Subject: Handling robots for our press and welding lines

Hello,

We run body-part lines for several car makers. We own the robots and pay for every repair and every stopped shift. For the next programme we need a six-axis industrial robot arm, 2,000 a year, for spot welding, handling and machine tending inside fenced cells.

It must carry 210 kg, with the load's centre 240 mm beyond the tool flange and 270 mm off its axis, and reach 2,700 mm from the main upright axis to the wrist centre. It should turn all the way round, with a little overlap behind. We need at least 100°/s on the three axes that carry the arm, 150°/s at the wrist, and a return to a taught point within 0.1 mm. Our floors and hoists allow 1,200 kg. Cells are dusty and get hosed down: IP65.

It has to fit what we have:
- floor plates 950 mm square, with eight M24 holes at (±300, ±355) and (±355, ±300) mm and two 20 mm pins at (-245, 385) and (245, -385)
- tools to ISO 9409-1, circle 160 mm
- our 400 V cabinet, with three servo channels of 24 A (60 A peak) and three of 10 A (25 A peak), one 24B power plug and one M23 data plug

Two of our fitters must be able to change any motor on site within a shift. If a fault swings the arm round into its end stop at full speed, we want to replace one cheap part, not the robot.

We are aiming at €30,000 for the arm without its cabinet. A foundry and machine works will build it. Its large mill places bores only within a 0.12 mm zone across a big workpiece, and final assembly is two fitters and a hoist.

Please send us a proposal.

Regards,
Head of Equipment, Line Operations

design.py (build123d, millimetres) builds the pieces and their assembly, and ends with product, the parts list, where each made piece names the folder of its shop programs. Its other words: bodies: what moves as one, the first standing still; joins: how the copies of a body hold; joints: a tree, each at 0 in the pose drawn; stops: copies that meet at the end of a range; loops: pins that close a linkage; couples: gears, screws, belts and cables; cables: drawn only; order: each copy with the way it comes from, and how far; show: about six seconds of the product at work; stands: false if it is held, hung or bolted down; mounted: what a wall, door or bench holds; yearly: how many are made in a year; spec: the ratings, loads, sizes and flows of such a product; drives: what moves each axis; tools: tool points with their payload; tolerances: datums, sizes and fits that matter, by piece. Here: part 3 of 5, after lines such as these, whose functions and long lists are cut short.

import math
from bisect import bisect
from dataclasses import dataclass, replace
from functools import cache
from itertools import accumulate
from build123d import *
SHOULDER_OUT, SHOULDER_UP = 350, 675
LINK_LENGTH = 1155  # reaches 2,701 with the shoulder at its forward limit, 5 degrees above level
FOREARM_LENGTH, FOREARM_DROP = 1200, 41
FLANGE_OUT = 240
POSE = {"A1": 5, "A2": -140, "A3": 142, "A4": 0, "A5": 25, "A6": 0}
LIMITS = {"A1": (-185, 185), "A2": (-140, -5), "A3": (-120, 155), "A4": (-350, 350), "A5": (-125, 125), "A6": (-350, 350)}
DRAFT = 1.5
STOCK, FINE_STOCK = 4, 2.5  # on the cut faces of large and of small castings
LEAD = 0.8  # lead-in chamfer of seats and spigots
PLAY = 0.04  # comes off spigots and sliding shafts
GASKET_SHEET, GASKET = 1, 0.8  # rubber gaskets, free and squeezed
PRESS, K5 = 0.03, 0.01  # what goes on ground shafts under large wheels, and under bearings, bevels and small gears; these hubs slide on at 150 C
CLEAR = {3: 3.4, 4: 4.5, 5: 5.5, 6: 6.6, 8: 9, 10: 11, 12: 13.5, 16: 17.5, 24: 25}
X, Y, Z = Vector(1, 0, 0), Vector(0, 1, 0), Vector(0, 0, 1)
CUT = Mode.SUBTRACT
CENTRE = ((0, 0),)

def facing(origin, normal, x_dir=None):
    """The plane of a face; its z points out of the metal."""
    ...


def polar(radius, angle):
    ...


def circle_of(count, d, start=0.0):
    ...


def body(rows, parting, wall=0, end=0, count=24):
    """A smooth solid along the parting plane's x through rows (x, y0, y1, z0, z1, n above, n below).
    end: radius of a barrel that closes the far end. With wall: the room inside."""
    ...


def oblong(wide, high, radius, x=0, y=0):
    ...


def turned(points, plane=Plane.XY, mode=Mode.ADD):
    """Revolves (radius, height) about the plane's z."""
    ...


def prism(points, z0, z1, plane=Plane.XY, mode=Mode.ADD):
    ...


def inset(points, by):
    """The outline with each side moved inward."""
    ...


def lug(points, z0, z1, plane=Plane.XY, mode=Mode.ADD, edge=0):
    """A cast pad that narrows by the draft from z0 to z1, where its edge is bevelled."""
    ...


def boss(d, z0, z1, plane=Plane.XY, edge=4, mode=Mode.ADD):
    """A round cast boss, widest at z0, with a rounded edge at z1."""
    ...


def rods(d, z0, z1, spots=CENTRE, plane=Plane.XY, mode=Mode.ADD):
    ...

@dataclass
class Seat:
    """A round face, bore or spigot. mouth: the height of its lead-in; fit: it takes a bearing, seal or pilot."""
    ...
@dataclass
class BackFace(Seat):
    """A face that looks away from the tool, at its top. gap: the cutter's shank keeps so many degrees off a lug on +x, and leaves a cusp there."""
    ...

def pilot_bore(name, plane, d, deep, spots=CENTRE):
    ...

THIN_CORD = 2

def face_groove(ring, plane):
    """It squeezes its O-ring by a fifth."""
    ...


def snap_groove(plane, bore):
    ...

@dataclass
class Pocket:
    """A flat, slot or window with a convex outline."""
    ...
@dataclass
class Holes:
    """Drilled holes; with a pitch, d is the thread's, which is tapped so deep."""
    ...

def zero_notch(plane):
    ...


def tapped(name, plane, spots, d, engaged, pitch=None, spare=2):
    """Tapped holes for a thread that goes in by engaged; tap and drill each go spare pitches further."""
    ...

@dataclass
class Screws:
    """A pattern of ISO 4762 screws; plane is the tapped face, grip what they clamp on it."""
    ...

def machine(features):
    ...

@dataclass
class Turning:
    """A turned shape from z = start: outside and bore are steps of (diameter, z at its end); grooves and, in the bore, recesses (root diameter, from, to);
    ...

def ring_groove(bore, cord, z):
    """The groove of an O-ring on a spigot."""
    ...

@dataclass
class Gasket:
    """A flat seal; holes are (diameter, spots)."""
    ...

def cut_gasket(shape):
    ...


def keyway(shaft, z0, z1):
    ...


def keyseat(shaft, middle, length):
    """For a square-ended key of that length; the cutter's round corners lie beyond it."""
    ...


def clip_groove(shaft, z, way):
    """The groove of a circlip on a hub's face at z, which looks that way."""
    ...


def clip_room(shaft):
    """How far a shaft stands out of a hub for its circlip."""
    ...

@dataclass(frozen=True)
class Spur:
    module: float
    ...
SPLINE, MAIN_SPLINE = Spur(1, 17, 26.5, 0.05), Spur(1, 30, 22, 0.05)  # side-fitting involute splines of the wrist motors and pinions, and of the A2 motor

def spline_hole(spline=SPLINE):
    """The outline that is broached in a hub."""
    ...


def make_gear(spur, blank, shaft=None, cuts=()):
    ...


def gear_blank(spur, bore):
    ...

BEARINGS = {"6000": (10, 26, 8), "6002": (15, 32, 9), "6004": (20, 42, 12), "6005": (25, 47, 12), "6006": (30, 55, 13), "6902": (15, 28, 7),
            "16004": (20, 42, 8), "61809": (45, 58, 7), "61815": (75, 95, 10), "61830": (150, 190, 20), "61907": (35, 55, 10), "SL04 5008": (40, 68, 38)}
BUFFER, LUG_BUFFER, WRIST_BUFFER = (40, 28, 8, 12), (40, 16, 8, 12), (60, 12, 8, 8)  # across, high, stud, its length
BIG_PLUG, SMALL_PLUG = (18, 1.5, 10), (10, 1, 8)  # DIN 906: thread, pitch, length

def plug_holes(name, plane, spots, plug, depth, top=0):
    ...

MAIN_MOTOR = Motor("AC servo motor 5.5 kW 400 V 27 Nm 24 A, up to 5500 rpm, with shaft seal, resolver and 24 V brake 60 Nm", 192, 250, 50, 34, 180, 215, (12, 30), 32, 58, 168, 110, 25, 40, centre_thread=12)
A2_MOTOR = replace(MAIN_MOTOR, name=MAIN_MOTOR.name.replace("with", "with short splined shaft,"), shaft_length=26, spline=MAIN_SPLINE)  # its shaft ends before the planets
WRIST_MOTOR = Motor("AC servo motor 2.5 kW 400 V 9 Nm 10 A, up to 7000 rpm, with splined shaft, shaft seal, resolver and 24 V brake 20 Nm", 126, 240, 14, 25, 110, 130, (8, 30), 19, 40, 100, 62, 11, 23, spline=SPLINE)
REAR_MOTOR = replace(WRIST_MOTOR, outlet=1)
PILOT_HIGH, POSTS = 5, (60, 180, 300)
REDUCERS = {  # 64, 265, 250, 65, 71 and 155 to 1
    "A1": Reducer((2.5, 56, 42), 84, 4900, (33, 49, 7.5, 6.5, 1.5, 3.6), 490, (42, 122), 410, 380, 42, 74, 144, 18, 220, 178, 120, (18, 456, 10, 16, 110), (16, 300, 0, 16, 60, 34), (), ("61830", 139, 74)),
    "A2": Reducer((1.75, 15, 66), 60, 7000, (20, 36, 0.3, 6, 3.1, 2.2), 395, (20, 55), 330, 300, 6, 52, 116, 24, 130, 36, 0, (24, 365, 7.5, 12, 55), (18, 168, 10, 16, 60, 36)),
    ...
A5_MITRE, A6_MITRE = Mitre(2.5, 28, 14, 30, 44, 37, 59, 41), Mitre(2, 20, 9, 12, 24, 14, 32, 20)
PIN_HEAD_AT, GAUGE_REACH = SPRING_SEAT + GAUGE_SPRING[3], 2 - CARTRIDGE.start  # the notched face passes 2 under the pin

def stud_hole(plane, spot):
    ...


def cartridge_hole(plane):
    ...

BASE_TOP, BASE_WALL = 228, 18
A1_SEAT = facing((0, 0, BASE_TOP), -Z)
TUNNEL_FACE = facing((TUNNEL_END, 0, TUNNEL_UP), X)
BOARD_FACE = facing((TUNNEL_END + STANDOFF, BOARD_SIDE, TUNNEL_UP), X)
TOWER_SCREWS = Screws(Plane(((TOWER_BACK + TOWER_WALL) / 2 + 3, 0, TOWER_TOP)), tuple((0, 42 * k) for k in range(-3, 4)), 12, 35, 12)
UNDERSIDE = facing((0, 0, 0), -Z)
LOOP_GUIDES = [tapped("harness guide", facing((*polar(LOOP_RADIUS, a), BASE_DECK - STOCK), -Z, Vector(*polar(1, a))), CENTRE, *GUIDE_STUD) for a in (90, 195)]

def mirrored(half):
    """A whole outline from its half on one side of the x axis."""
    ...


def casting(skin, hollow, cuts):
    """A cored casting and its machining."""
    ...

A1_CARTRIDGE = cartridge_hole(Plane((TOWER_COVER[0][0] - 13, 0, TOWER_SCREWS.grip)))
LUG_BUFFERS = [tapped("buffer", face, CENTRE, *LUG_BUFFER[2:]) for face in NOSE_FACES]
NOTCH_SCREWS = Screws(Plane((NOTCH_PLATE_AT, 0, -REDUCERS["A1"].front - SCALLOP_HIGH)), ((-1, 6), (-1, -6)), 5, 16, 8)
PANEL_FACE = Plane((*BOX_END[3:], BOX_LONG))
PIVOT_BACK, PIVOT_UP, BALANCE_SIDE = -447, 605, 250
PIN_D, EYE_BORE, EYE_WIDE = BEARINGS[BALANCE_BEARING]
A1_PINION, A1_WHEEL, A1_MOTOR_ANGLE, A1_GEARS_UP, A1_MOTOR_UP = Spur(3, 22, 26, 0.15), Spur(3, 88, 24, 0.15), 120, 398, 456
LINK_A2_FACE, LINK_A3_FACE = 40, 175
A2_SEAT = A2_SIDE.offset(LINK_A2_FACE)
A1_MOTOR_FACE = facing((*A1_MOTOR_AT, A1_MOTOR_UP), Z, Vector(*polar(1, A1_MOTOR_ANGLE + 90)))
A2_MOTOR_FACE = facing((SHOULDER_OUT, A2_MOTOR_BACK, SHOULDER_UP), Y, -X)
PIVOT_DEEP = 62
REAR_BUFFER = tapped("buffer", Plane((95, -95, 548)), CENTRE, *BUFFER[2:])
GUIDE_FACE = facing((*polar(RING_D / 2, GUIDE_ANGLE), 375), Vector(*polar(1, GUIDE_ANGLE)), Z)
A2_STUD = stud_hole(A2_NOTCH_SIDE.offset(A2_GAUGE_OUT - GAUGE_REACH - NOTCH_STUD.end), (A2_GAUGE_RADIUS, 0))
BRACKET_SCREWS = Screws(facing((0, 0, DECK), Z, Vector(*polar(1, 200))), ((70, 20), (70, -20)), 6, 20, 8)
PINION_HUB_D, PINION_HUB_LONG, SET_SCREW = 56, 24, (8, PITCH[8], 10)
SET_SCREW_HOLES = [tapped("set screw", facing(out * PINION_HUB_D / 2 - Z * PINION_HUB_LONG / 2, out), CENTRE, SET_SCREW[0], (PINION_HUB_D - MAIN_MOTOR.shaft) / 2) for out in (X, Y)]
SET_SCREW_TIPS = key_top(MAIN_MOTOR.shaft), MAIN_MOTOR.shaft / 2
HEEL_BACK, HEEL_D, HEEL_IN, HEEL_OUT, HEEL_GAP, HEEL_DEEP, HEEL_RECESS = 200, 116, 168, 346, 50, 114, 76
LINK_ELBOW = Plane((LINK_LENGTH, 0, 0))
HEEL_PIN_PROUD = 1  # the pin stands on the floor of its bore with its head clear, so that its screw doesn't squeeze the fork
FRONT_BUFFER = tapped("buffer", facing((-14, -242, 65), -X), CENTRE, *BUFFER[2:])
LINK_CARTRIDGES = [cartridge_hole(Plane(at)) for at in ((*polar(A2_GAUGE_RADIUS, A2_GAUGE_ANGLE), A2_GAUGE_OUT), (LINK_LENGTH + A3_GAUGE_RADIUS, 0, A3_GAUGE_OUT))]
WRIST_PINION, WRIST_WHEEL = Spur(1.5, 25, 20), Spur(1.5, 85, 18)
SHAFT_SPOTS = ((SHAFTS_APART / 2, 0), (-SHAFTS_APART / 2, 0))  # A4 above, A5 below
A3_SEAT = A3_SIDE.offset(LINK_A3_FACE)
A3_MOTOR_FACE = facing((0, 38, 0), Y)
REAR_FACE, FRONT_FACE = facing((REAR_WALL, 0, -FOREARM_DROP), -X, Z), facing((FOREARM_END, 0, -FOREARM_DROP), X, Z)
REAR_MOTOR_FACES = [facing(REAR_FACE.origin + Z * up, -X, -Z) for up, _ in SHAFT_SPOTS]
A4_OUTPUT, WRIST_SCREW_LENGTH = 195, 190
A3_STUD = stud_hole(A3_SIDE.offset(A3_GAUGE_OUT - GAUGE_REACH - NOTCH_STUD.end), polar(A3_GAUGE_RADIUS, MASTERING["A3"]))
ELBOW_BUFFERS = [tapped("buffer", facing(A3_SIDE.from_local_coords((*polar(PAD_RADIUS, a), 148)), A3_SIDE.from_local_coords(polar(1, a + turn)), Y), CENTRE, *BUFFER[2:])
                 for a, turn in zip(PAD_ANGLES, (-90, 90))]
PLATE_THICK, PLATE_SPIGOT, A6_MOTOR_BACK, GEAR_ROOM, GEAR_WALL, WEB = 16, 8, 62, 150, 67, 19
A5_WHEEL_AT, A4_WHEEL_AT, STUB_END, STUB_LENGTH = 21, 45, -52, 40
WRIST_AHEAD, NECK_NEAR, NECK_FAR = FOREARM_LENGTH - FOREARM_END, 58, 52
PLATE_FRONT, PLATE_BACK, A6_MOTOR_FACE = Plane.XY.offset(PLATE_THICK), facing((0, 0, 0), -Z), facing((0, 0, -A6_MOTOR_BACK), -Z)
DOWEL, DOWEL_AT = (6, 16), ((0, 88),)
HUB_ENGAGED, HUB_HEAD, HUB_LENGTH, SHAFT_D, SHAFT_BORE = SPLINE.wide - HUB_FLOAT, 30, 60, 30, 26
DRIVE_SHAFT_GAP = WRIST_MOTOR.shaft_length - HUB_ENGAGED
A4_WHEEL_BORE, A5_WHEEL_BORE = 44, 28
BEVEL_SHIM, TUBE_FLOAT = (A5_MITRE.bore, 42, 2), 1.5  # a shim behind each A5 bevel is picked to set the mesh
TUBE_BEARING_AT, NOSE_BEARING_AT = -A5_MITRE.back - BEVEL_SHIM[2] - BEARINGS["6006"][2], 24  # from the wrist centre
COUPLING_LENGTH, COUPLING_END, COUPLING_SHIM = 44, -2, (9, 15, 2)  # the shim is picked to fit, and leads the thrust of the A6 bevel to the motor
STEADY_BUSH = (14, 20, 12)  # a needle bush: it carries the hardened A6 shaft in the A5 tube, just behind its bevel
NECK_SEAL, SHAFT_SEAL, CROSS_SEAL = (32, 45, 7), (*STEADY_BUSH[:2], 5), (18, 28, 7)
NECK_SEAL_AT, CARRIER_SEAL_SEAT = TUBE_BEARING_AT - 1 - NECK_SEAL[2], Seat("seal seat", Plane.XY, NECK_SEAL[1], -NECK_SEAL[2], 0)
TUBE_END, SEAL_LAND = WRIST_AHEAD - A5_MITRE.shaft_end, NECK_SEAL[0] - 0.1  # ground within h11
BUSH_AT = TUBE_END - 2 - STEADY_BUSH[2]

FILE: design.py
A5_TUBE = Turning(PLATE_THICK + TUBE_FLOAT - BEARINGS["6005"][2], [(BEARINGS["6005"][0] + K5, PLATE_THICK + TUBE_FLOAT), (A5_WHEEL_BORE + PRESS, A5_WHEEL_AT + WRIST_WHEEL.wide),
                                                                   (SEAL_LAND, WRIST_AHEAD + TUBE_BEARING_AT), (A5_MITRE.bore + K5, TUBE_END)],
                  [(16, BUSH_AT - SHAFT_SEAL[2]), (STEADY_BUSH[1], TUBE_END)], [clip_groove(A5_MITRE.bore, WRIST_AHEAD - A5_MITRE.front, 1)])
WHEEL_KEY, A4_WHEEL_END = (A5_WHEEL_BORE, WRIST_WHEEL.wide), A4_WHEEL_AT + WRIST_WHEEL.wide
A4_KEYSEAT, A5_KEYSEAT = keyseat(A4_WHEEL_BORE, A4_WHEEL_AT + WRIST_WHEEL.wide / 2 - A4_OUTPUT, WHEEL_KEY[1]), keyseat(A5_MITRE.bore, NECK_NEAR - A5_MITRE.middle, A5_MITRE.key[1])
TUBE_SEATS = [keyseat(A5_WHEEL_BORE, A5_WHEEL_AT + WRIST_WHEEL.wide / 2, WHEEL_KEY[1]), keyseat(A5_MITRE.bore, WRIST_AHEAD - A5_MITRE.middle, A5_MITRE.key[1])]
A6_SHAFT = Turning(WRIST_MOTOR.shaft_length + COUPLING_SHIM[2] - A6_MOTOR_BACK,
                   [(A6_MITRE.bore + K5, COUPLING_END), (STEADY_BUSH[0], WRIST_AHEAD - A6_MITRE.back), (A6_MITRE.bore + K5, WRIST_AHEAD + NOSE_BEARING_AT),
                    (BEARINGS["6000"][0] + K5, WRIST_AHEAD + NOSE_BEARING_AT + BEARINGS["6000"][2])], grooves=[clip_groove(A6_MITRE.bore, WRIST_AHEAD - A6_MITRE.front, 1)])
A6_SHAFT_SEATS = [keyseat(A6_MITRE.bore, z, A6_MITRE.key[1]) for z in ((A6_SHAFT.start + COUPLING_END) / 2, WRIST_AHEAD - A6_MITRE.middle)]


def lathe_piece(blank, seats=()):
    with BuildPart() as shaft:
        blank.turn()
        machine(seats)
    return shaft.part


def make_a5_tube():
    return lathe_piece(A5_TUBE, TUBE_SEATS)


def make_a6_shaft():
    return lathe_piece(A6_SHAFT, A6_SHAFT_SEATS)


def make_coupling():
    """Keyed and shrunk on the A6 shaft; the motor's spline plugs into it, in oil."""
    floor = A6_SHAFT.start - COUPLING_END + COUPLING_LENGTH
    with BuildPart() as coupling:
        Turning(0, [(SHAFT_D, COUPLING_LENGTH)], [(SPLINE.hub_bore, floor), (A6_MITRE.bore, COUPLING_LENGTH)], recesses=[(20, floor - 5, floor - 2)]).turn()
        prism(spline_hole(), 0, floor - 4, mode=CUT)
        keyway(A6_MITRE.bore, floor - 3, COUPLING_LENGTH)
    return coupling.part


# ---- Wrist neck: origin at the wrist centre, x forward, the A5 reducer on -y
NECK_BACK, NECK_FRONT, BEVEL_ROOM = A4_OUTPUT - WRIST_AHEAD, 44, 76
A4_SEAT, A5_SEAT = facing((NECK_BACK, 0, 0), X, Z), facing((0, -NECK_NEAR, 0), Y)
NECK_SCREWS, A5_CARRIER_SCREWS = REDUCERS["A4"].on_carrier(A4_SEAT), REDUCERS["A5"].on_carrier(A5_SEAT)
NECK_FLANGE = NECK_BACK + NECK_SCREWS.grip
NECK_PROFILE = [(0, NECK_BACK - FINE_STOCK), (98.5, NECK_BACK - FINE_STOCK), (100, NECK_BACK + 3), (93, NECK_FLANGE + 2), (61, NECK_FLANGE + 3, 4), (49, -110, 400), (49, -70, 100), (51, -45, 100),
                (51, NECK_FRONT + FINE_STOCK), (0, NECK_FRONT + FINE_STOCK)]
NECK_REAR, NECK_NOSE, NECK_SIDE = facing((NECK_BACK, 0, 0), -X), facing((NECK_FRONT, 0, 0), X), facing((0, NECK_FAR, 0), Y)
TRUNNION_D, TRUNNION_HIGH, TRUNNION_SPIGOT, TRUNNION_SUNK, SLEEVE_SHOULDER = BEARINGS["61815"][0], 28, 48, 18, 14
CAP_SCREWS = Screws(NECK_NOSE, circle_of(4, 87, 45), 5, 12, 5)
CAP_D, CAP_RING = 97, (73, THIN_CORD, -3)
# At the A5 stops a flat land of the swing housing lies on a whole buffer: 10 MPa at the drive's peak, and room for 40 J before iron meets iron.
A5_STOP, STOP_LEAN, STOP_REACH, LAND_OFF = LIMITS["A5"][1] + 1, 6, 146, 40  # the buffer's slope to the neck
WRIST_BUFFERS = [tapped("buffer", Plane(Rot(turn, 0, 0) * Rot(0, STOP_LEAN, 0) * Pos(-STOP_REACH, 0, LAND_OFF - WRIST_BUFFER[1])), CENTRE, *WRIST_BUFFER[2:]) for turn in (0, 180)]
NECK_PLUGS = [plug_holes("bevel oil", facing(way * 50 + X * 12, way), CENTRE, SMALL_PLUG, 16, 2) for way in (Z, -Z)]
TUBE_BEARING_FACE = facing((TUBE_BEARING_AT + BEARINGS["6006"][2], 0, 0), X)
TUBE_GROOVE = snap_groove(TUBE_BEARING_FACE, BEARINGS["6006"][1])
A4_GAUGE_RADIUS, A5_GAUGE_RADIUS = 110, 112
A4_CARTRIDGE, A5_NOTCH = cartridge_hole(facing((NECK_FLANGE, A4_GAUGE_RADIUS, 0), X)), zero_notch(facing((-A5_GAUGE_RADIUS, NECK_FAR, 0), Y))


def sleeve_screws(plane, shoulder=0):
    return Screws(plane.offset(shoulder), tuple(polar(29, a) for a in ((-115, -65, 65, 115) if shoulder else (-120, -45, 45, 120))), 5, 30 - shoulder, TRUNNION_HIGH - 6 - shoulder)


NECK_CUTS = [
    Seat("A4 face", NECK_REAR, 210, top=FINE_STOCK),
    pilot_bore("A4 pilot", NECK_REAR, REDUCERS["A4"].pilot, PILOT_HIGH + 2),
    BackFace("seat of the A4 screws", NECK_REAR, 250, -NECK_SCREWS.grip - 6, -NECK_SCREWS.grip, 130, gap=13),
    Seat("cap recess", NECK_NOSE, CAP_D + 1, top=34),
    Seat("bevel room", NECK_NOSE, BEVEL_ROOM, -2 * NECK_FRONT, 0, mouth=0, fit=True),
    Seat("way of the tube bearing", NECK_NOSE, 58, TUBE_BEARING_FACE.origin.X + 5 - NECK_FRONT, -2 * NECK_FRONT),
    Seat("tube bearing seat", TUBE_BEARING_FACE, BEARINGS["6006"][1], -BEARINGS["6006"][2], 5, mouth=5, fit=True),
    Seat("seal bore", facing((TUBE_BEARING_AT, 0, 0), X), NECK_SEAL[1], NECK_SEAL_AT - TUBE_BEARING_AT, 0, fit=True),
    TUBE_GROOVE,
    Seat("A5 face", A5_CARRIER_SCREWS.plane, 160, top=FINE_STOCK),
    pilot_bore("A5 pilot", A5_CARRIER_SCREWS.plane, REDUCERS["A5"].pilot, NECK_NEAR - 12),
    Seat("trunnion face", NECK_SIDE, 90, top=FINE_STOCK),
    Seat("trunnion seat", NECK_SIDE, TRUNNION_SPIGOT, -28, 0, mouth=0, fit=True),
    face_groove("Neck", NECK_REAR), face_groove("A5 carrier", A5_CARRIER_SCREWS.plane), face_groove("Trunnion", NECK_SIDE),
    NECK_SCREWS.clear("A4 screws", NECK_REAR, NECK_SCREWS.grip + 3), A5_CARRIER_SCREWS.blind("A5 carrier"), CAP_SCREWS.tapped("cap"), sleeve_screws(NECK_SIDE).tapped("trunnion"),
    *(Seat("buffer face", hole.plane, WRIST_BUFFER[0] + 10, top=10) for hole in WRIST_BUFFERS), *WRIST_BUFFERS, *NECK_PLUGS, A4_CARTRIDGE, A5_NOTCH]


@cache
def neck_skin():
    with BuildPart() as neck:
        turned(NECK_PROFILE, facing((0, 0, 0), X, -Y))
        turned([(0, 28), (76, 28, 8), (75, NECK_NEAR + FINE_STOCK), (0, NECK_NEAR + FINE_STOCK)], Plane.XZ)
        boss(80, 0, -NECK_FAR - FINE_STOCK, Plane.XZ, edge=1)
        boss(22, -12, 0, A5_NOTCH.plane, edge=2)
        prism(oblong(38, 22, 10, -8), -10, 2, A4_CARTRIDGE.plane)
        rods(CAP_D - 5, NECK_FRONT + FINE_STOCK, 90, plane=Plane.YZ, mode=CUT)  # the cap's way in
    return neck.part


@cache
def neck_hollow():
    with BuildPart() as room:
        turned([(0, NECK_BACK - 20), (45, NECK_BACK - 20), (43.5, -170, 20), (36, -110, 20), (36, NECK_SEAL_AT - 5, 4), (19.5, NECK_SEAL_AT - 5), (19.5, -41),
                (BEVEL_ROOM / 2 - FINE_STOCK, -41), (BEVEL_ROOM / 2 - FINE_STOCK, NECK_FRONT + 20), (0, NECK_FRONT + 20)], Plane.YZ)
        for hole in WRIST_BUFFERS:  # the wall keeps its thickness under the buffers
            turned([(0, -13), (38, -13, 8), (54, 3), (0, 3)], hole.plane, CUT)
    return room.part


def make_wrist_neck():
    return casting(neck_skin(), neck_hollow(), NECK_CUTS)


NOSE_CAP = Turning(NOSE_BEARING_AT - NECK_FRONT, [(34, -6), (BEVEL_ROOM - PLAY, 0), (CAP_D, CAP_SCREWS.grip)],
                   [(BEARINGS["6000"][1], NOSE_BEARING_AT + BEARINGS["6000"][2] - NECK_FRONT), (22, -8), (0, CAP_SCREWS.grip)], [ring_groove(*CAP_RING)])
NOSE_CAP_CUTS = [Holes("screw holes", Plane.XY.offset(CAP_SCREWS.grip), CAP_SCREWS.spots, CLEAR[CAP_SCREWS.d], CAP_SCREWS.grip + 1)]
CROSS_MIDDLE = (BEARINGS["6002"][2] - TRUNNION_SUNK, TRUNNION_HIGH - BEARINGS["6002"][2])  # between the two bearings of a cross shaft
CROSS_SEAL_AT = CROSS_MIDDLE[1] - 3 - CROSS_SEAL[2]
BEARING_SLEEVE = Turning(-TRUNNION_SUNK, [(TRUNNION_SPIGOT - PLAY, SLEEVE_SHOULDER), (TRUNNION_D, TRUNNION_HIGH)],
                         [(BEARINGS["6002"][1], CROSS_MIDDLE[0]), (CROSS_SEAL[1], CROSS_MIDDLE[1]), (BEARINGS["6002"][1], TRUNNION_HIGH)])
TRUNNION = Turning(-TRUNNION_SUNK, [(TRUNNION_SPIGOT - PLAY, 0), (TRUNNION_D + 2 * K5, TRUNNION_HIGH)], [BEARING_SLEEVE.bore[0], (26.5, CROSS_SEAL_AT), *BEARING_SLEEVE.bore[1:]])
TRUNNION_CUTS, SLEEVE_CUTS = ([Seat("counterbore", Plane.XY.offset(TRUNNION_HIGH), 10, -6, 0, spots=bolts.spots), bolts.clear("screw holes", bolts.plane.offset(bolts.grip))]
                              for bolts in (sleeve_screws(Plane.XY), sleeve_screws(Plane.XY, SLEEVE_SHOULDER)))
GEAR_LIFT = 2
CROSS_SHIM = (15, 21, GEAR_LIFT)  # between each gear and its bearing: it bears the thrust, and is picked to set the mesh
TRANSFER, TRANSFER_AT = Spur(1.5, 38, A6_MITRE.key[1]), TRUNNION_HIGH + GEAR_LIFT
CLIP_AT = TRANSFER_AT + TRANSFER.wide
CROSS_SHAFT = Turning(A6_MITRE.shaft_end - NECK_FAR, [(A6_MITRE.bore + K5, A6_MITRE.back - NECK_FAR), (BEARINGS["6002"][0] + K5, CROSS_MIDDLE[0]), (CROSS_SEAL[0], CROSS_MIDDLE[1]),
                                                      (BEARINGS["6002"][0] + K5, TRANSFER_AT), (A6_MITRE.bore + K5, CLIP_AT + clip_room(A6_MITRE.bore))],
                      grooves=[clip_groove(A6_MITRE.bore, A6_MITRE.front - NECK_FAR, -1), clip_groove(A6_MITRE.bore, CLIP_AT, 1)])
CROSS_SEATS = [keyseat(A6_MITRE.bore, z, A6_MITRE.key[1]) for z in (A6_MITRE.middle - NECK_FAR, CLIP_AT - TRANSFER.wide / 2)]
IDLER, IDLER_SEAT = replace(TRANSFER, wide=2 * BEARINGS["6902"][2] + CROSS_SHIM[2]), BEARINGS["6902"][2] + 0.1  # a rib between its two bearings locates it; a shim parts their inner rings
TRANSFER_BLANK = gear_blank(TRANSFER, A6_MITRE.bore)
IDLER_BORE = BEARINGS["6902"][1] - 1.5 * K5
IDLER_BLANK = Turning(0, [(IDLER.tip, IDLER.wide)], [(IDLER_BORE, IDLER_SEAT), (25, IDLER.wide - IDLER_SEAT), (IDLER_BORE, IDLER.wide)], lead=0.3)
IDLER_TOP = GEAR_LIFT + IDLER.wide
IDLER_PIN = Turning(-6, [(10 - PLAY / 2, 0), (18, GEAR_LIFT), (BEARINGS["6902"][0] + K5, IDLER_TOP - 0.2)], [(CLEAR[6], IDLER_TOP - 0.2)], lead=0.3)


def make_nose_cap():
    return lathe_piece(NOSE_CAP, NOSE_CAP_CUTS)


def make_trunnion():
    return lathe_piece(TRUNNION, TRUNNION_CUTS)


def make_bearing_sleeve():
    return lathe_piece(BEARING_SLEEVE, SLEEVE_CUTS)


@cache
def make_cross_shaft():
    return lathe_piece(CROSS_SHAFT, CROSS_SEATS)


@cache
def make_transfer_gear():
    return make_gear(TRANSFER, TRANSFER_BLANK, A6_MITRE.bore)


def make_idler_gear():
    return make_gear(IDLER, IDLER_BLANK)


def make_idler_pin():
    with BuildPart() as pin:
        IDLER_PIN.turn()
    return pin.part


# ---- Swing housing: origin at the wrist centre, x along A6
SWING_D, SWING_FAR, CROSS_AHEAD, A6_OUTPUT = 240, 104, 105, 206
SWING_ROWS = [(20, -116, 116, -20, 110, 6, 2), (70, -110, 110, -26, 110, 4.5, 2), (110, -102, 102, -64, 108, 3, 2), (130, -103, 103, -90, 106, 2.4, 2),
              (148, -106, 106, -105, 106, 2.1, 2.1), (169, -106, 106, -106, 106, 2.1, 2.1)]
OVAL = mirrored([(157, 62, 54), (88, 64, 60), (34, 88, 90), (-36, 88, 70), (-96, 38, 60)])
STOP_LAND = [tuple(Vector(STOP_REACH + along, -LAND_OFF - back).rotate(Axis.Z, 180 - A5_STOP - STOP_LEAN))[:2] for along, back in ((-38, 4), (-31, 0), (31, 0), (45, 7))]

SWING_GAP = mirrored([(CROSS_AHEAD - 30, 15.6, 30), *STOP_LAND, (160, 150), (-150, 150)])
A6_SEAT, OVAL_FACE = facing((A6_OUTPUT, 0, 0), X, Z), facing((0, SWING_FAR, 0), Y)
GEAR_FLOOR, SLEEVE_SIDE = NECK_SIDE.offset(TRUNNION_HIGH), facing((CROSS_AHEAD, NECK_FAR, 0), Y)
IDLER_ANGLE = math.degrees(math.acos(CROSS_AHEAD / 2 / (TRANSFER.module * TRANSFER.teeth)))
IDLER_AT = polar(TRANSFER.module * TRANSFER.teeth, IDLER_ANGLE)
A6_CASE_SCREWS = REDUCERS["A6"].on_case(A6_SEAT)
A5_FACE = facing((0, -NECK_NEAR - REDUCERS["A5"].flange_at[0], 0), -Y)
A5_CASE_SCREWS = replace(REDUCERS["A5"].on_case(A5_SEAT), plane=A5_FACE)
A5_CARTRIDGE = cartridge_hole(A5_NOTCH.plane.offset(GAUGE_REACH))
SWING_PLUGS = [plug_holes("A6 oil", facing(X * 142 + out * 103, out), CENTRE, SMALL_PLUG, 12, 5) for out in (Vector(0, *polar(1, a)) for a in (150, 210))]
SWING_OIL_WAYS = [Holes("A6 oil way", port.plane, CENTRE, 6, 38) for port in SWING_PLUGS]  # narrower than their ports, to leave a wall under the A6 seat
OVAL_SCREWS = Screws(OVAL_FACE, tuple(mirrored([(141, 34), (75, 57), (0, 70), (-72, 39)])), 6, 20, 8 + GASKET)
IDLER_WASHER = (6.4, 18, 1.6)  # ISO 7093
IDLER_SCREW = Screws(GEAR_FLOOR.offset(IDLER_PIN.start - 1), (IDLER_AT,), 6, 35, 1 - IDLER_PIN.start + IDLER_TOP + IDLER_WASHER[2])
# A5 stands on three bearings: the reducer's two angular-contact ones take thrust and tilt, and the support bearing, 170 from them, takes radial load only, 6 kN at worst of its 14 kN.
TRUNNION_SEAL, SUPPORT_SUNK = (TRUNNION_D, 90, 8), 15
SUPPORT_GROOVE = snap_groove(GEAR_FLOOR.offset(BEARINGS["61815"][2] - SUPPORT_SUNK), BEARINGS["61815"][1])
SWING_CUTS = [
    Seat("A5 face", A5_FACE, SWING_D + 8, top=FINE_STOCK),
    pilot_bore("A5 seat", A5_FACE, REDUCERS["A5"].body, 54.5),
    Pocket("cover face", OVAL_FACE, oblong(290, 200, 40, 35), top=FINE_STOCK + 1),
    *(Seat("gear room", GEAR_FLOOR, d, 0, SWING_FAR - NECK_FAR - TRUNNION_HIGH, spots=(spot,)) for d, spot in ((102, (0, 0)), (TRANSFER.tip + 4, IDLER_AT))),
    Seat("seal seat", GEAR_FLOOR, TRUNNION_SEAL[1], -TRUNNION_HIGH + 1, 0, fit=True),
    Seat("support bearing seat", GEAR_FLOOR, BEARINGS["61815"][1], -SUPPORT_SUNK, 0, mouth=0, fit=True),
    SUPPORT_GROOVE,
    Seat("sleeve room", SLEEVE_SIDE, TRUNNION_D + 0.4, SLEEVE_SHOULDER, SWING_FAR - NECK_FAR),
    Seat("sleeve seat", SLEEVE_SIDE, TRUNNION_SPIGOT, -NECK_FAR + 4, SLEEVE_SHOULDER, mouth=SLEEVE_SHOULDER, fit=True),
    Seat("cartridge seat", A5_CARTRIDGE.plane, 19, top=FINE_STOCK),
    Seat("A6 face", A6_CASE_SCREWS.plane, 224, top=3),
    pilot_bore("A6 seat", A6_CASE_SCREWS.plane, REDUCERS["A6"].body, 19),
    Seat("planet room", A6_CASE_SCREWS.plane, 136, -29, -19),
    Seat("bevel room", A6_CASE_SCREWS.plane, 50, -52, -29),
    Holes("idler pin", GEAR_FLOOR, (IDLER_AT,), 10, 1 - IDLER_PIN.start, reamed=True), IDLER_SCREW.blind("idler"), A5_CARTRIDGE, *SWING_PLUGS, *SWING_OIL_WAYS,
    A5_CASE_SCREWS.tapped("A5 case"), A6_CASE_SCREWS.tapped("A6 case"), OVAL_SCREWS.tapped("cover"), sleeve_screws(SLEEVE_SIDE, SLEEVE_SHOULDER).tapped("bearing sleeve")]


@cache
def swing_skin():
    with BuildPart() as swing:
        add(body(SWING_ROWS, Plane.XZ, count=12))
        boss(SWING_D + 3, NECK_NEAR - 10, FINE_STOCK - A5_FACE.origin.Y, Plane.XZ.rotated((0, 180, 0)), edge=2)
        lug(inset(OVAL, -2), 27, SWING_FAR + FINE_STOCK, facing((0, 0, 0), Y))
        lug(oblong(44, 28, 13, 8), -16, FINE_STOCK, A5_CARTRIDGE.plane)
    return swing.part


@cache
def swing_hollow():
    with BuildPart() as room:
        prism(SWING_GAP, -NECK_FAR - 3, NECK_NEAR + 2, Plane.XZ)
        turned([(0, -130), (40, -130), (40, 24), (80, 24, 4), (80, NECK_NEAR - 3), (92, NECK_NEAR - 3), (92, 140), (0, 140)], Plane.XZ)
        turned([(0, -80), (19, -80, 12), (21, -26), (64, -26), (64, -16), (81, -16), (81, 30), (0, 30)], A6_CASE_SCREWS.plane)
        rods(TRUNNION_SPIGOT - 8, 8 - NECK_FAR, 80, plane=SLEEVE_SIDE)
    return room.part


def make_swing_housing():
    return casting(swing_skin(), swing_hollow(), SWING_CUTS)


# ---- Wrist covers and tool flange: origin on the face that seats
OVAL_THICK, DOME_HIGH = 14, 36
OVAL_PLUG = tapped("gear oil", Plane.XY.offset(OVAL_THICK), ((CROSS_AHEAD, 0), (-42, 0)), SMALL_PLUG[0], OVAL_THICK, SMALL_PLUG[1])
DOME_PLUG = plug_holes("A5 oil", Plane.XY.offset(DOME_HIGH), ((0, 26), (0, -26)), SMALL_PLUG, 14)
DOME_SCREWS = Screws(UNDERSIDE.offset(REDUCERS["A5"].flange_at[1]), circle_of(4, REDUCERS["A5"].case_screws[1], 45), 5, 16, 8)  # into the reducer's flange
DOME_RING = (187, THIN_CORD, 4)  # on the reducer's rear spigot
OVAL_CUTS = [
    Pocket("joint face", UNDERSIDE, oblong(280, 200, 40, 31), top=FINE_STOCK),
    Seat("counterbore", Plane.XY.offset(OVAL_SCREWS.grip - GASKET), 12, 0, 6, spots=OVAL_SCREWS.spots),
    Holes("screw holes", Plane.XY.offset(OVAL_SCREWS.grip - GASKET), OVAL_SCREWS.spots, CLEAR[OVAL_SCREWS.d], OVAL_SCREWS.grip), OVAL_PLUG]
COVER_GASKET = Gasket(OVAL, inset(OVAL, 30), [(CLEAR[OVAL_SCREWS.d], OVAL_SCREWS.spots)])
DOME_CUTS = [
    Seat("joint face", UNDERSIDE, SWING_D + 8, top=FINE_STOCK),
    pilot_bore("pilot", UNDERSIDE, REDUCERS["A5"].body, 10),
    Seat("room for a case screw", UNDERSIDE, 15, -9, 0, spots=A5_CASE_SCREWS.spots),
    Seat("counterbore", Plane.XY.offset(DOME_SCREWS.grip), 11, 0, 17, spots=DOME_SCREWS.spots),
    Holes("screw holes", Plane.XY.offset(DOME_SCREWS.grip), DOME_SCREWS.spots, CLEAR[DOME_SCREWS.d], DOME_SCREWS.grip + 0.5), DOME_PLUG]


@cache
def oval_skin():
    with BuildPart() as cover:
        lug(OVAL, -FINE_STOCK, OVAL_THICK, edge=3)
        lug(COVER_GASKET.window, -FINE_STOCK, 4, mode=CUT, edge=2)
    return cover.part


def make_oval_cover():
    with BuildPart() as cover:
        add(oval_skin())
        machine(OVAL_CUTS)
    return cover.part


def make_cover_gasket():
    return cut_gasket(COVER_GASKET)


@cache
def dome_skin():
    with BuildPart() as cover:
        turned([(93, -FINE_STOCK), (SWING_D / 2, -FINE_STOCK), (SWING_D / 2 - 1, 19, 8), (60, DOME_HIGH, 200), (0, DOME_HIGH),
                (0, DOME_HIGH - 8), (58, DOME_HIGH - 8, 100), (92, 19, 4)])
    return cover.part


def make_dome_cover():
    with BuildPart() as cover:
        add(dome_skin())
        machine(DOME_CUTS)
    return cover.part


FLANGE_THICK = FLANGE_OUT - A6_OUTPUT
FLANGE_SCREWS, TOOL_FACE = REDUCERS["A6"].on_carrier(), Plane.XY.offset(FLANGE_THICK)
TOOL_CIRCLE = circle_of(12, 160)  # ISO 9409-1-160-11-M12: the first place takes the pin
TOOL_FLANGE = Turning(0, [(200, FLANGE_THICK)], [(REDUCERS["A6"].pilot, FLANGE_THICK - 8), (100, FLANGE_THICK)], [(192, 13, 19)], lead=1)
FLANGE_DOWEL = Holes("dowel", Plane.XY, ((42, 0),), DOWEL[0] + 0.05, DOWEL[1] / 2, reamed=True)  # it takes the flange's dowel, so that this goes on one way only
ZERO_PIN, ZERO_PIN_AT = 5, ((-92, 0),)  # at the zero of A6 a gauge pin passes through the flange into the reducer's case
FLANGE_CUTS = [
    Seat("counterbore", TOOL_FACE, 14.5, FLANGE_SCREWS.grip - FLANGE_THICK, 0, spots=FLANGE_SCREWS.spots),
    FLANGE_SCREWS.clear("A6 screws", Plane.XY.offset(FLANGE_SCREWS.grip)),
    tapped("tool screws", TOOL_FACE, TOOL_CIRCLE[1:], 12, 16), Holes("tool pin", TOOL_FACE, TOOL_CIRCLE[:1], 12, 14, reamed=True),
    Holes("dowel", TOOL_FACE.offset(-8), FLANGE_DOWEL.spots, DOWEL[0], FLANGE_THICK - 6, reamed=True), Holes("zero pin", TOOL_FACE, ZERO_PIN_AT, ZERO_PIN, FLANGE_THICK + 2, reamed=True)]
REDUCER_CUTS = {  # what the cases are ordered with
    "A1": [NOTCH_SCREWS.tapped("notch plate")], "A4": [A4_STUD := stud_hole(Plane.XY.offset(-REDUCERS["A4"].flange_at[0]), (0, -A4_GAUGE_RADIUS))],
    "A5": [DOME_SCREWS.tapped("dome cover"), Seat("O-ring groove", DOME_SCREWS.plane, REDUCERS["A5"].flange, *ring_groove(*DOME_RING)[1:], DOME_RING[0])],
    "A6": [Holes("zero pin", Plane.XY.offset(-REDUCERS["A6"].flange_at[0]), ZERO_PIN_AT, ZERO_PIN, 10, reamed=True)]}


def make_tool_flange():
    return lathe_piece(TOOL_FLANGE, FLANGE_CUTS)


# ---- Counterbalance: 12 cm2 of oil at up to 250 bar pull the rod in with 30 kN. Places along it are measured from the rear pivot
BARREL_D, BARREL_BORE, ROD_D, ROD_THREAD = 68, 56, 40, (24, 2)
BARREL_AT, MANIFOLD_AT, MANIFOLD_THICK, BARREL_SUNK, GLAND_SEAT = 52, 296, 50, 20, 58
REAR_EYE_D, REAR_NECK, ROD_EYE_D, ROD_NECK, ROD_LENGTH, PISTON_LONG = 132, 90, 92, 80, 436, 28
VESSEL_D, VESSEL_LONG, VESSELS_APART, MANIFOLD_LONG = 128, 182, 200, 270
BARREL = Turning(0, [(BARREL_D, MANIFOLD_AT + BARREL_SUNK - BARREL_AT)], [(BARREL_BORE, MANIFOLD_AT + BARREL_SUNK - BARREL_AT)], lead=1)
PISTON_SEAL, ROD_SEAL, WIPER, PISTON_SEAL_AT, ROD_SEAL_AT = (46, BARREL_BORE, 7.5), (ROD_D, 48, 5.8), (ROD_D, 48, 4), -23, 9  # in ISO 5597 grooves
RELIEF_D, GLAND_RING, RELIEF, GLAND_END = 21, (54, 2.5, -4.5), 4, 62
GUIDE_RING, GUIDE_RING_AT = (53, BARREL_BORE - 0.06, 9.5), -12.2  # it keeps the piston off the bore
ROD = Turning(-PISTON_LONG, [(ROD_THREAD[0], -RELIEF), (RELIEF_D, 0), (ROD_D, ROD_LENGTH), (RELIEF_D, ROD_LENGTH + RELIEF), (ROD_THREAD[0], ROD_LENGTH + PISTON_LONG)],
              threads=[(*ROD_THREAD, -PISTON_LONG, -RELIEF), (*ROD_THREAD, ROD_LENGTH + PISTON_LONG, ROD_LENGTH + RELIEF)], lead=1)
ROD_FLATS = [Pocket("spanner flat", facing(side * 18 + Z * (ROD_LENGTH - 18), side, Z), oblong(20, 36, 6), 0, 2.1) for side in (X, -X)]  # they never reach the wiper
PISTON = Turning(-PISTON_LONG, [(BARREL_BORE - 0.5, 0)], [(ROD_THREAD[0], -RELIEF), (25, 0)],
                 [(PISTON_SEAL[0], PISTON_SEAL_AT, PISTON_SEAL_AT + 8), (GUIDE_RING[0], GUIDE_RING_AT, GUIDE_RING_AT + GUIDE_RING[2] + 0.2)], [(*ROD_THREAD, -RELIEF, -PISTON_LONG)])
PISTON_CUTS = [face_groove("Rod", Plane.XY), Holes("pin spanner", UNDERSIDE.offset(PISTON_LONG), circle_of(4, 35), 5, 7)]  # 60 kN in the thread keep the rod's shoulder shut on the O-ring
GLAND_SCREWS = Screws(Plane.XY.offset(MANIFOLD_THICK), circle_of(6, 82, 30), 8, 30, 16)
GLAND = Turning(-14, [(GLAND_SEAT - PLAY, 0), (98, GLAND_SCREWS.grip), (64, 40), (54, GLAND_END)], [(ROD_D + 0.12, GLAND_END - WIPER[2]), (WIPER[1], GLAND_END)], [ring_groove(*GLAND_RING)],
                recesses=[(ROD_SEAL[1], ROD_SEAL_AT - 6.3, ROD_SEAL_AT)])
GLAND_CUTS = [Holes("screw holes", Plane.XY.offset(GLAND_SCREWS.grip), GLAND_SCREWS.spots, CLEAR[GLAND_SCREWS.d], GLAND_SCREWS.grip + 1)]
GALLERY_AT, SOCKET_D, SOCKET_LONG = 28, 88, 28
VESSEL_PORTS = Holes("accumulator port", UNDERSIDE, ((VESSELS_APART / 2, 0), (-VESSELS_APART / 2, 0)), 18, GALLERY_AT + 6, 1.5, 15)  # ISO 9974-1
GALLERY = [plug_holes("oil gallery", facing(way * (MANIFOLD_LONG / 2 - 3) + Z * GALLERY_AT, way), CENTRE, SMALL_PLUG, MANIFOLD_LONG / 2 - 27) for way in (X, -X)]
GAUGE_PORT = plug_holes("gauge port", facing((72, -21, GALLERY_AT), -Y), CENTRE, SMALL_PLUG, 20.5)
MANIFOLD_CUTS = [
    Seat("collar face", UNDERSIDE.offset(SOCKET_LONG), SOCKET_D + 6, top=FINE_STOCK),
    Seat("accumulator face", UNDERSIDE, 44, top=FINE_STOCK, spots=VESSEL_PORTS.spots),
    pilot_bore("barrel socket", UNDERSIDE.offset(SOCKET_LONG), BARREL_D + 0.1, SOCKET_LONG + BARREL_SUNK),
    Seat("gland face", GLAND_SCREWS.plane, 110, top=FINE_STOCK),
    Seat("gland seat", GLAND_SCREWS.plane, GLAND_SEAT, BARREL_SUNK - MANIFOLD_THICK - 1, 0, mouth=0, fit=True),
    *(Seat("port face", port.plane, 24, top=4) for port in (*GALLERY, GAUGE_PORT)),
    VESSEL_PORTS, *GALLERY, GAUGE_PORT, GLAND_SCREWS.tapped("gland")]
EYE_GROOVE = snap_groove(Plane.XY.offset(EYE_WIDE / 2), EYE_BORE)


def eye_cuts(half):
    return [Seat("way of the pin", Plane.XY, EYE_BORE - 5, -half - 0.5, half), Seat("bearing seat", Plane.XY, EYE_BORE, -EYE_WIDE / 2, half, mouth=half, fit=True), EYE_GROOVE]


REAR_EYE_END, ROD_EYE_END = facing((REAR_NECK, 0, 0), X), facing((-ROD_NECK, 0, 0), -X)
REAR_EYE_HALF, ROD_EYE_HALF = 25, 23
FLARE_WIDE, FLARE_LONG = 68, 50  # of the rod eye's neck
BREATHER_PORT = plug_holes("breather", facing((BARREL_AT - 3, -60, 0), -Y), CENTRE, SMALL_PLUG, 12)
REAR_EYE_CUTS = [*eye_cuts(REAR_EYE_HALF), Seat("neck face", REAR_EYE_END, 90, top=5), Seat("barrel socket", REAR_EYE_END, BARREL_D + 0.1, BARREL_AT - REAR_NECK, 0, mouth=0, fit=True),
                 Seat("run-out of the hone", REAR_EYE_END, GLAND_SEAT, BARREL_AT - REAR_NECK - 6, BARREL_AT - REAR_NECK),
                 Seat("breather face", BREATHER_PORT.plane, 24, top=4), BREATHER_PORT, Holes("air way", BREATHER_PORT.plane, CENTRE, 5, 36)]
ROD_EYE_THREAD = tapped("rod", ROD_EYE_END, CENTRE, ROD_THREAD[0], PISTON_LONG, ROD_THREAD[1])
ROD_EYE_CUTS = [*eye_cuts(ROD_EYE_HALF), Seat("neck face", ROD_EYE_END, 66, top=5), ROD_EYE_THREAD]


def eye_ring(d, half):
    rim = d / 2 - half * math.tan(math.radians(2 * DRAFT))
    turned([(29, -half), (rim, -half, 4), (d / 2, 0), (rim, half, 4), (29, half), (27, 0)], Plane.XY.rotated((0, 0, 90)))


def eye_skin(d, half, neck, end):
    """A cast eye with a round neck that ends at the plane end."""
    with BuildPart() as eye:
        turned([(0, FINE_STOCK + 2), (neck / 2, FINE_STOCK - 0.8), (neck / 2, EYE_BORE / 2 + 10 - end.origin.length, 4), (0, EYE_BORE / 2 + 4 - end.origin.length)], end)
        eye_ring(d, half)
    return eye.part


def rear_eye_skin():
    with BuildPart() as eye:
        add(eye_skin(REAR_EYE_D, REAR_EYE_HALF, BARREL_D + 16, REAR_EYE_END))
        turned([(0, -26), (10.5, -26), (10.5, FINE_STOCK), (0, FINE_STOCK + 1)], BREATHER_PORT.plane)
    return eye.part


def rod_eye_skin():
    """Its neck widens into the ring."""
    neck = ROD_D / 2 + 1
    with BuildPart() as eye:
        with BuildSketch(ROD_EYE_END):
            Circle(neck)
        with BuildSketch(ROD_EYE_END.offset(-FLARE_LONG)):
            Ellipse(FLARE_WIDE / 2, neck)
        loft()
        turned([(0, FINE_STOCK + 2), (neck, FINE_STOCK - 0.8), (neck, 0), (0, 0)], ROD_EYE_END)
        eye_ring(ROD_EYE_D, ROD_EYE_HALF)
    return eye.part


def manifold_skin():
    with BuildPart() as block:
        lug(oblong(MANIFOLD_LONG, 48, 8), -FINE_STOCK, MANIFOLD_THICK - 4, edge=2)
        boss(104, -FINE_STOCK, MANIFOLD_THICK + FINE_STOCK, edge=1)
        boss(SOCKET_D, -FINE_STOCK, -SOCKET_LONG - FINE_STOCK, edge=1)
        turned([(0, MANIFOLD_THICK + FINE_STOCK), (GLAND_SEAT / 2 - FINE_STOCK, MANIFOLD_THICK + FINE_STOCK), (24, -FINE_STOCK), (25, -SOCKET_LONG - FINE_STOCK), (0, -SOCKET_LONG - FINE_STOCK)], mode=CUT)
    return block.part


def make_cylinder_eye():
    with BuildPart() as eye:
        add(rear_eye_skin())
        machine(REAR_EYE_CUTS)
    return eye.part


def make_rod_eye():
    with BuildPart() as eye:
        add(rod_eye_skin())
        machine(ROD_EYE_CUTS)
    return eye.part


def make_manifold():
    with BuildPart() as block:
        add(manifold_skin())
        machine(MANIFOLD_CUTS)
    return block.part


def make_cylinder_barrel():
    return lathe_piece(BARREL)


def make_piston_rod():
    return lathe_piece(ROD, ROD_FLATS)


def make_piston():
    return lathe_piece(PISTON, PISTON_CUTS)


def make_gland():
    return lathe_piece(GLAND, GLAND_CUTS)


def balance_pin(length):
    """Origin under its head; a screw through it draws it home."""
    return Turning(-length, [(PIN_D - PLAY / 2, 0), (49, 8)], [(CLEAR[12], -5), (20, 8)], lead=LEAD)


PIVOT_PIN, HEEL_PIN = balance_pin(PIVOT_DEEP + EYE_WIDE - 1), balance_pin(HEEL_DEEP + HEEL_PIN_PROUD)


def make_pivot_pin():
    return lathe_piece(PIVOT_PIN)


def make_heel_pin():
    return lathe_piece(HEEL_PIN)


@cache
def make_accumulator():
    r = VESSEL_D / 2
    with BuildPart() as vessel:
        turned([(4, -12), (9, -12), (9, 0), (15, 0), (15, 16), (r - 26, 16, 24), (r, 64, 100), (r, VESSEL_LONG - 56, 100), (r - 26, VESSEL_LONG - 8, 24), (15, VESSEL_LONG - 8), (15, VESSEL_LONG + 4, 2),
                (0, VESSEL_LONG + 4), (0, VESSEL_LONG - 14), (r - 30, VESSEL_LONG - 14, 18), (r - 6, VESSEL_LONG - 58, 94), (r - 6, 66, 94), (r - 30, 22, 18), (4, 22)])
        prism(circle_of(6, 41), 2, 14)
        rods(8, 0, 16, mode=CUT)
        turned(oblong(3, 7, 1.2, r - 0.5, VESSEL_LONG / 2 + 4))  # girth seam
    return vessel.part


def make_port_fitting(high):
    """The fill valve with its cap, the holder of the burst disc, and the breather with its hood."""
    with BuildPart() as fitting:
        Turning(-SMALL_PLUG[2], [(SMALL_PLUG[0], 1), (16, high)]).turn()
        prism(circle_of(6, 19.6), 0, 8)
    return fitting.part


def make_gauge():
    with BuildPart() as gauge:
        Turning(-SMALL_PLUG[2], [(SMALL_PLUG[0], 0), (16, 13), (63, 39)], [(0, 37), (57, 39)], lead=1).turn()
    return gauge.part


# ---- Where the links stand
AT_BASE = Rot(0, 0, -POSE["A1"])
SHOULDER = Pos(SHOULDER_OUT, 0, SHOULDER_UP) * Rot(0, POSE["A2"], 0)
AT_LINK = SHOULDER * Rot(90, 0, 0)
AT_FOREARM = SHOULDER * Pos(LINK_LENGTH, 0, 0) * Rot(0, POSE["A3"], 0)
AT_COLLAR = AT_FOREARM * FRONT_FACE.location
AT_WRIST = AT_FOREARM * Pos(FOREARM_LENGTH, 0, -FOREARM_DROP) * Rot(POSE["A4"], 0, 0)
AT_SWING = AT_WRIST * Rot(0, POSE["A5"], 0)
AT_FLANGE = AT_SWING * A6_SEAT.location * Rot(0, 0, POSE["A6"])
AT_BOX = AT_BASE * TUNNEL_FACE.offset(GASKET).location
AT_PANEL, AT_BOARD = AT_BOX * PANEL_FACE.location, AT_BASE * BOARD_FACE.location
FLIP, SQUEEZED = Rot(180, 0, 0), Pos(0, 0, (GASKET - GASKET_SHEET) / 2)


def up(z):
    return Pos(0, 0, z)


def spin(angle):
    return Rot(0, 0, angle)


def meshing(phase, toward, spur):
    """The phase of an equal gear that meshes with one at this phase, and lies in that direction from it."""
    return 2 * toward + 180 + 180 / spur.teeth - phase


CASES = {"A1": A1_SEAT.location, "A2": A2_SEAT.location, "A3": AT_FOREARM * A3_SEAT.location, "A4": AT_COLLAR * up(A4_OUTPUT), "A5": AT_SWING * A5_SEAT.location,
         "A6": AT_SWING * A6_SEAT.location}
CARRIERS = {"A1": AT_BASE * A1_SEAT.location, "A2": AT_LINK * up(LINK_A2_FACE), "A3": AT_LINK * LINK_ELBOW.location * up(LINK_A3_FACE), "A4": AT_WRIST * A4_SEAT.location,
            "A5": AT_WRIST * A5_SEAT.location, "A6": AT_FLANGE}
MOTORS = {"A1": A1_MOTOR_FACE.location * FLIP * spin(-90), "A2": A2_MOTOR_FACE.location * FLIP, "A3": AT_FOREARM * A3_MOTOR_FACE.location * FLIP * spin(180),
          "A4": AT_FOREARM * REAR_MOTOR_FACES[0].location * FLIP, "A5": AT_FOREARM * REAR_MOTOR_FACES[1].location * FLIP, "A6": AT_COLLAR * up(-A6_MOTOR_BACK)}
ROTORS = {**MOTORS, "A1": MOTORS["A1"] * spin(180 / A1_PINION.teeth)}
MAIN_AXES, WRIST_AXES = ("A1", "A2", "A3"), ("A4", "A5", "A6")
AT_A1_WHEEL, AT_A1_PINION = up(A1_GEARS_UP) * spin(A1_MOTOR_ANGLE), ROTORS["A1"] * up(MAIN_MOTOR.shaft_length + 1 - A1_PINION.wide)
AT_SET_SCREWS = [hole.places(AT_A1_PINION, tip + SET_SCREW[2] - PINION_HUB_D / 2)[0] for hole, tip in zip(SET_SCREW_HOLES, SET_SCREW_TIPS)]
AT_PINIONS = [AT_COLLAR * Pos(*spot) * spin(180) for spot in SHAFT_SPOTS]
AT_WHEELS = AT_COLLAR * spin(180)
AT_DRIVERS = AT_WHEELS * up(WRIST_AHEAD) * FLIP
AT_A5_INPUT = CARRIERS["A5"] * spin(180 / A5_MITRE.teeth)
AT_A5_BEVELS = [AT_DRIVERS, AT_A5_INPUT * up(NECK_NEAR) * FLIP]
AT_TRUNNIONS = [AT_WRIST * NECK_SIDE.location, AT_SWING * SLEEVE_SIDE.location]
FIRST_PHASE = 180 / A6_MITRE.teeth
IDLER_PHASE = meshing(FIRST_PHASE - POSE["A5"], IDLER_ANGLE, TRANSFER)
SECOND_PHASE = meshing(IDLER_PHASE, -IDLER_ANGLE, TRANSFER)
AT_CROSS = [place * spin(phase) for place, phase in zip(AT_TRUNNIONS, (FIRST_PHASE, SECOND_PHASE))]
AT_IDLER = AT_SWING * GEAR_FLOOR.location * Pos(*IDLER_AT)
AT_A6_INPUT = CASES["A6"] * spin(FIRST_PHASE - SECOND_PHASE)
AT_A6_BEVELS = [AT_DRIVERS * spin(180), *(place * up(-NECK_FAR) for place in AT_CROSS), AT_A6_INPUT * up(CROSS_AHEAD - A6_OUTPUT)]
AT_HEEL = AT_LINK * Pos(0, HEEL_BACK, BALANCE_SIDE)
PIVOT = Vector(PIVOT_BACK, -BALANCE_SIDE, PIVOT_UP)
EYES_APART = (AT_HEEL.position - PIVOT).length
AT_EYE = Plane(PIVOT, AT_HEEL.position - PIVOT, -Y).location
AT_CYLINDER = AT_EYE * Plane.YZ.location
AT_MANIFOLD, AT_ROD = AT_CYLINDER * up(MANIFOLD_AT), AT_CYLINDER * up(EYES_APART - ROD_NECK - ROD_LENGTH)
AT_GLAND = AT_MANIFOLD * up(MANIFOLD_THICK)
AT_GUIDE, AT_ROD_EYE = GUIDE_FACE.location, AT_EYE * Pos(EYES_APART, 0, 0)
AT_LUG = up(BASE_TOP + REDUCERS["A1"].flange_at[0])
AT_DOME = CASES["A5"] * up(-REDUCERS["A5"].flange_at[1]) * FLIP
AT_SHAFTS = [MOTORS[axis] * up(DRIVE_SHAFT_GAP) for axis in ("A4", "A5")]
AT_FILL_VALVE, AT_BURST_DISC = (port.places(AT_MANIFOLD)[0] for port in GALLERY)
MOTOR_OF = {"A1": MAIN_MOTOR, "A2": A2_MOTOR, "A3": MAIN_MOTOR, "A4": REAR_MOTOR, "A5": REAR_MOTOR, "A6": WRIST_MOTOR}
SEALED_FACES = {"Base": up(BASE_TOP), "A1 motor": A1_MOTOR_FACE.location, "A6 motor": AT_COLLAR * A6_MOTOR_FACE.location, "Neck": AT_WRIST * NECK_REAR.location,
                "A5 carrier": AT_WRIST * A5_CARRIER_SCREWS.plane.location, "Trunnion": AT_TRUNNIONS[0], "Rod": AT_ROD}
AT_BRACKET = BRACKET_SCREWS.plane.location
AT_GAUGES = [hole.places(frame)[0] for hole, frame in (
    (A1_CARTRIDGE, AT_BASE * TOWER_SCREWS.plane.location), *((hole, AT_LINK) for hole in LINK_CARTRIDGES), (A4_CARTRIDGE, AT_WRIST), (A5_CARTRIDGE, AT_SWING))]
AT_STUDS = [hole.places(frame)[0] for hole, frame in ((A2_STUD, Location()), (A3_STUD, AT_FOREARM), (A4_STUD, CASES["A4"]))]
# The stops bear the drives' peak torque, and their buffers a run-in at teaching speed; the controller brakes faster moves short of them. A2, A3 and A5 still lack crush pieces for a full-speed run-in: their stops are cast on, and can't be renewed alone.
AT_BUFFERS = [hole.places(frame)[0] for holes, frame in (([REAR_BUFFER], Location()), ([FRONT_BUFFER], AT_LINK), (ELBOW_BUFFERS, AT_FOREARM)) for hole in holes]
AT_LUG_BUFFERS, AT_WRIST_BUFFERS = ([hole.places(frame)[0] for hole in holes] for holes, frame in ((LUG_BUFFERS, AT_LUG), (WRIST_BUFFERS, AT_WRIST)))
AT_LOOP_GUIDES = [hole.places(AT_BASE)[0] for hole in LOOP_GUIDES]
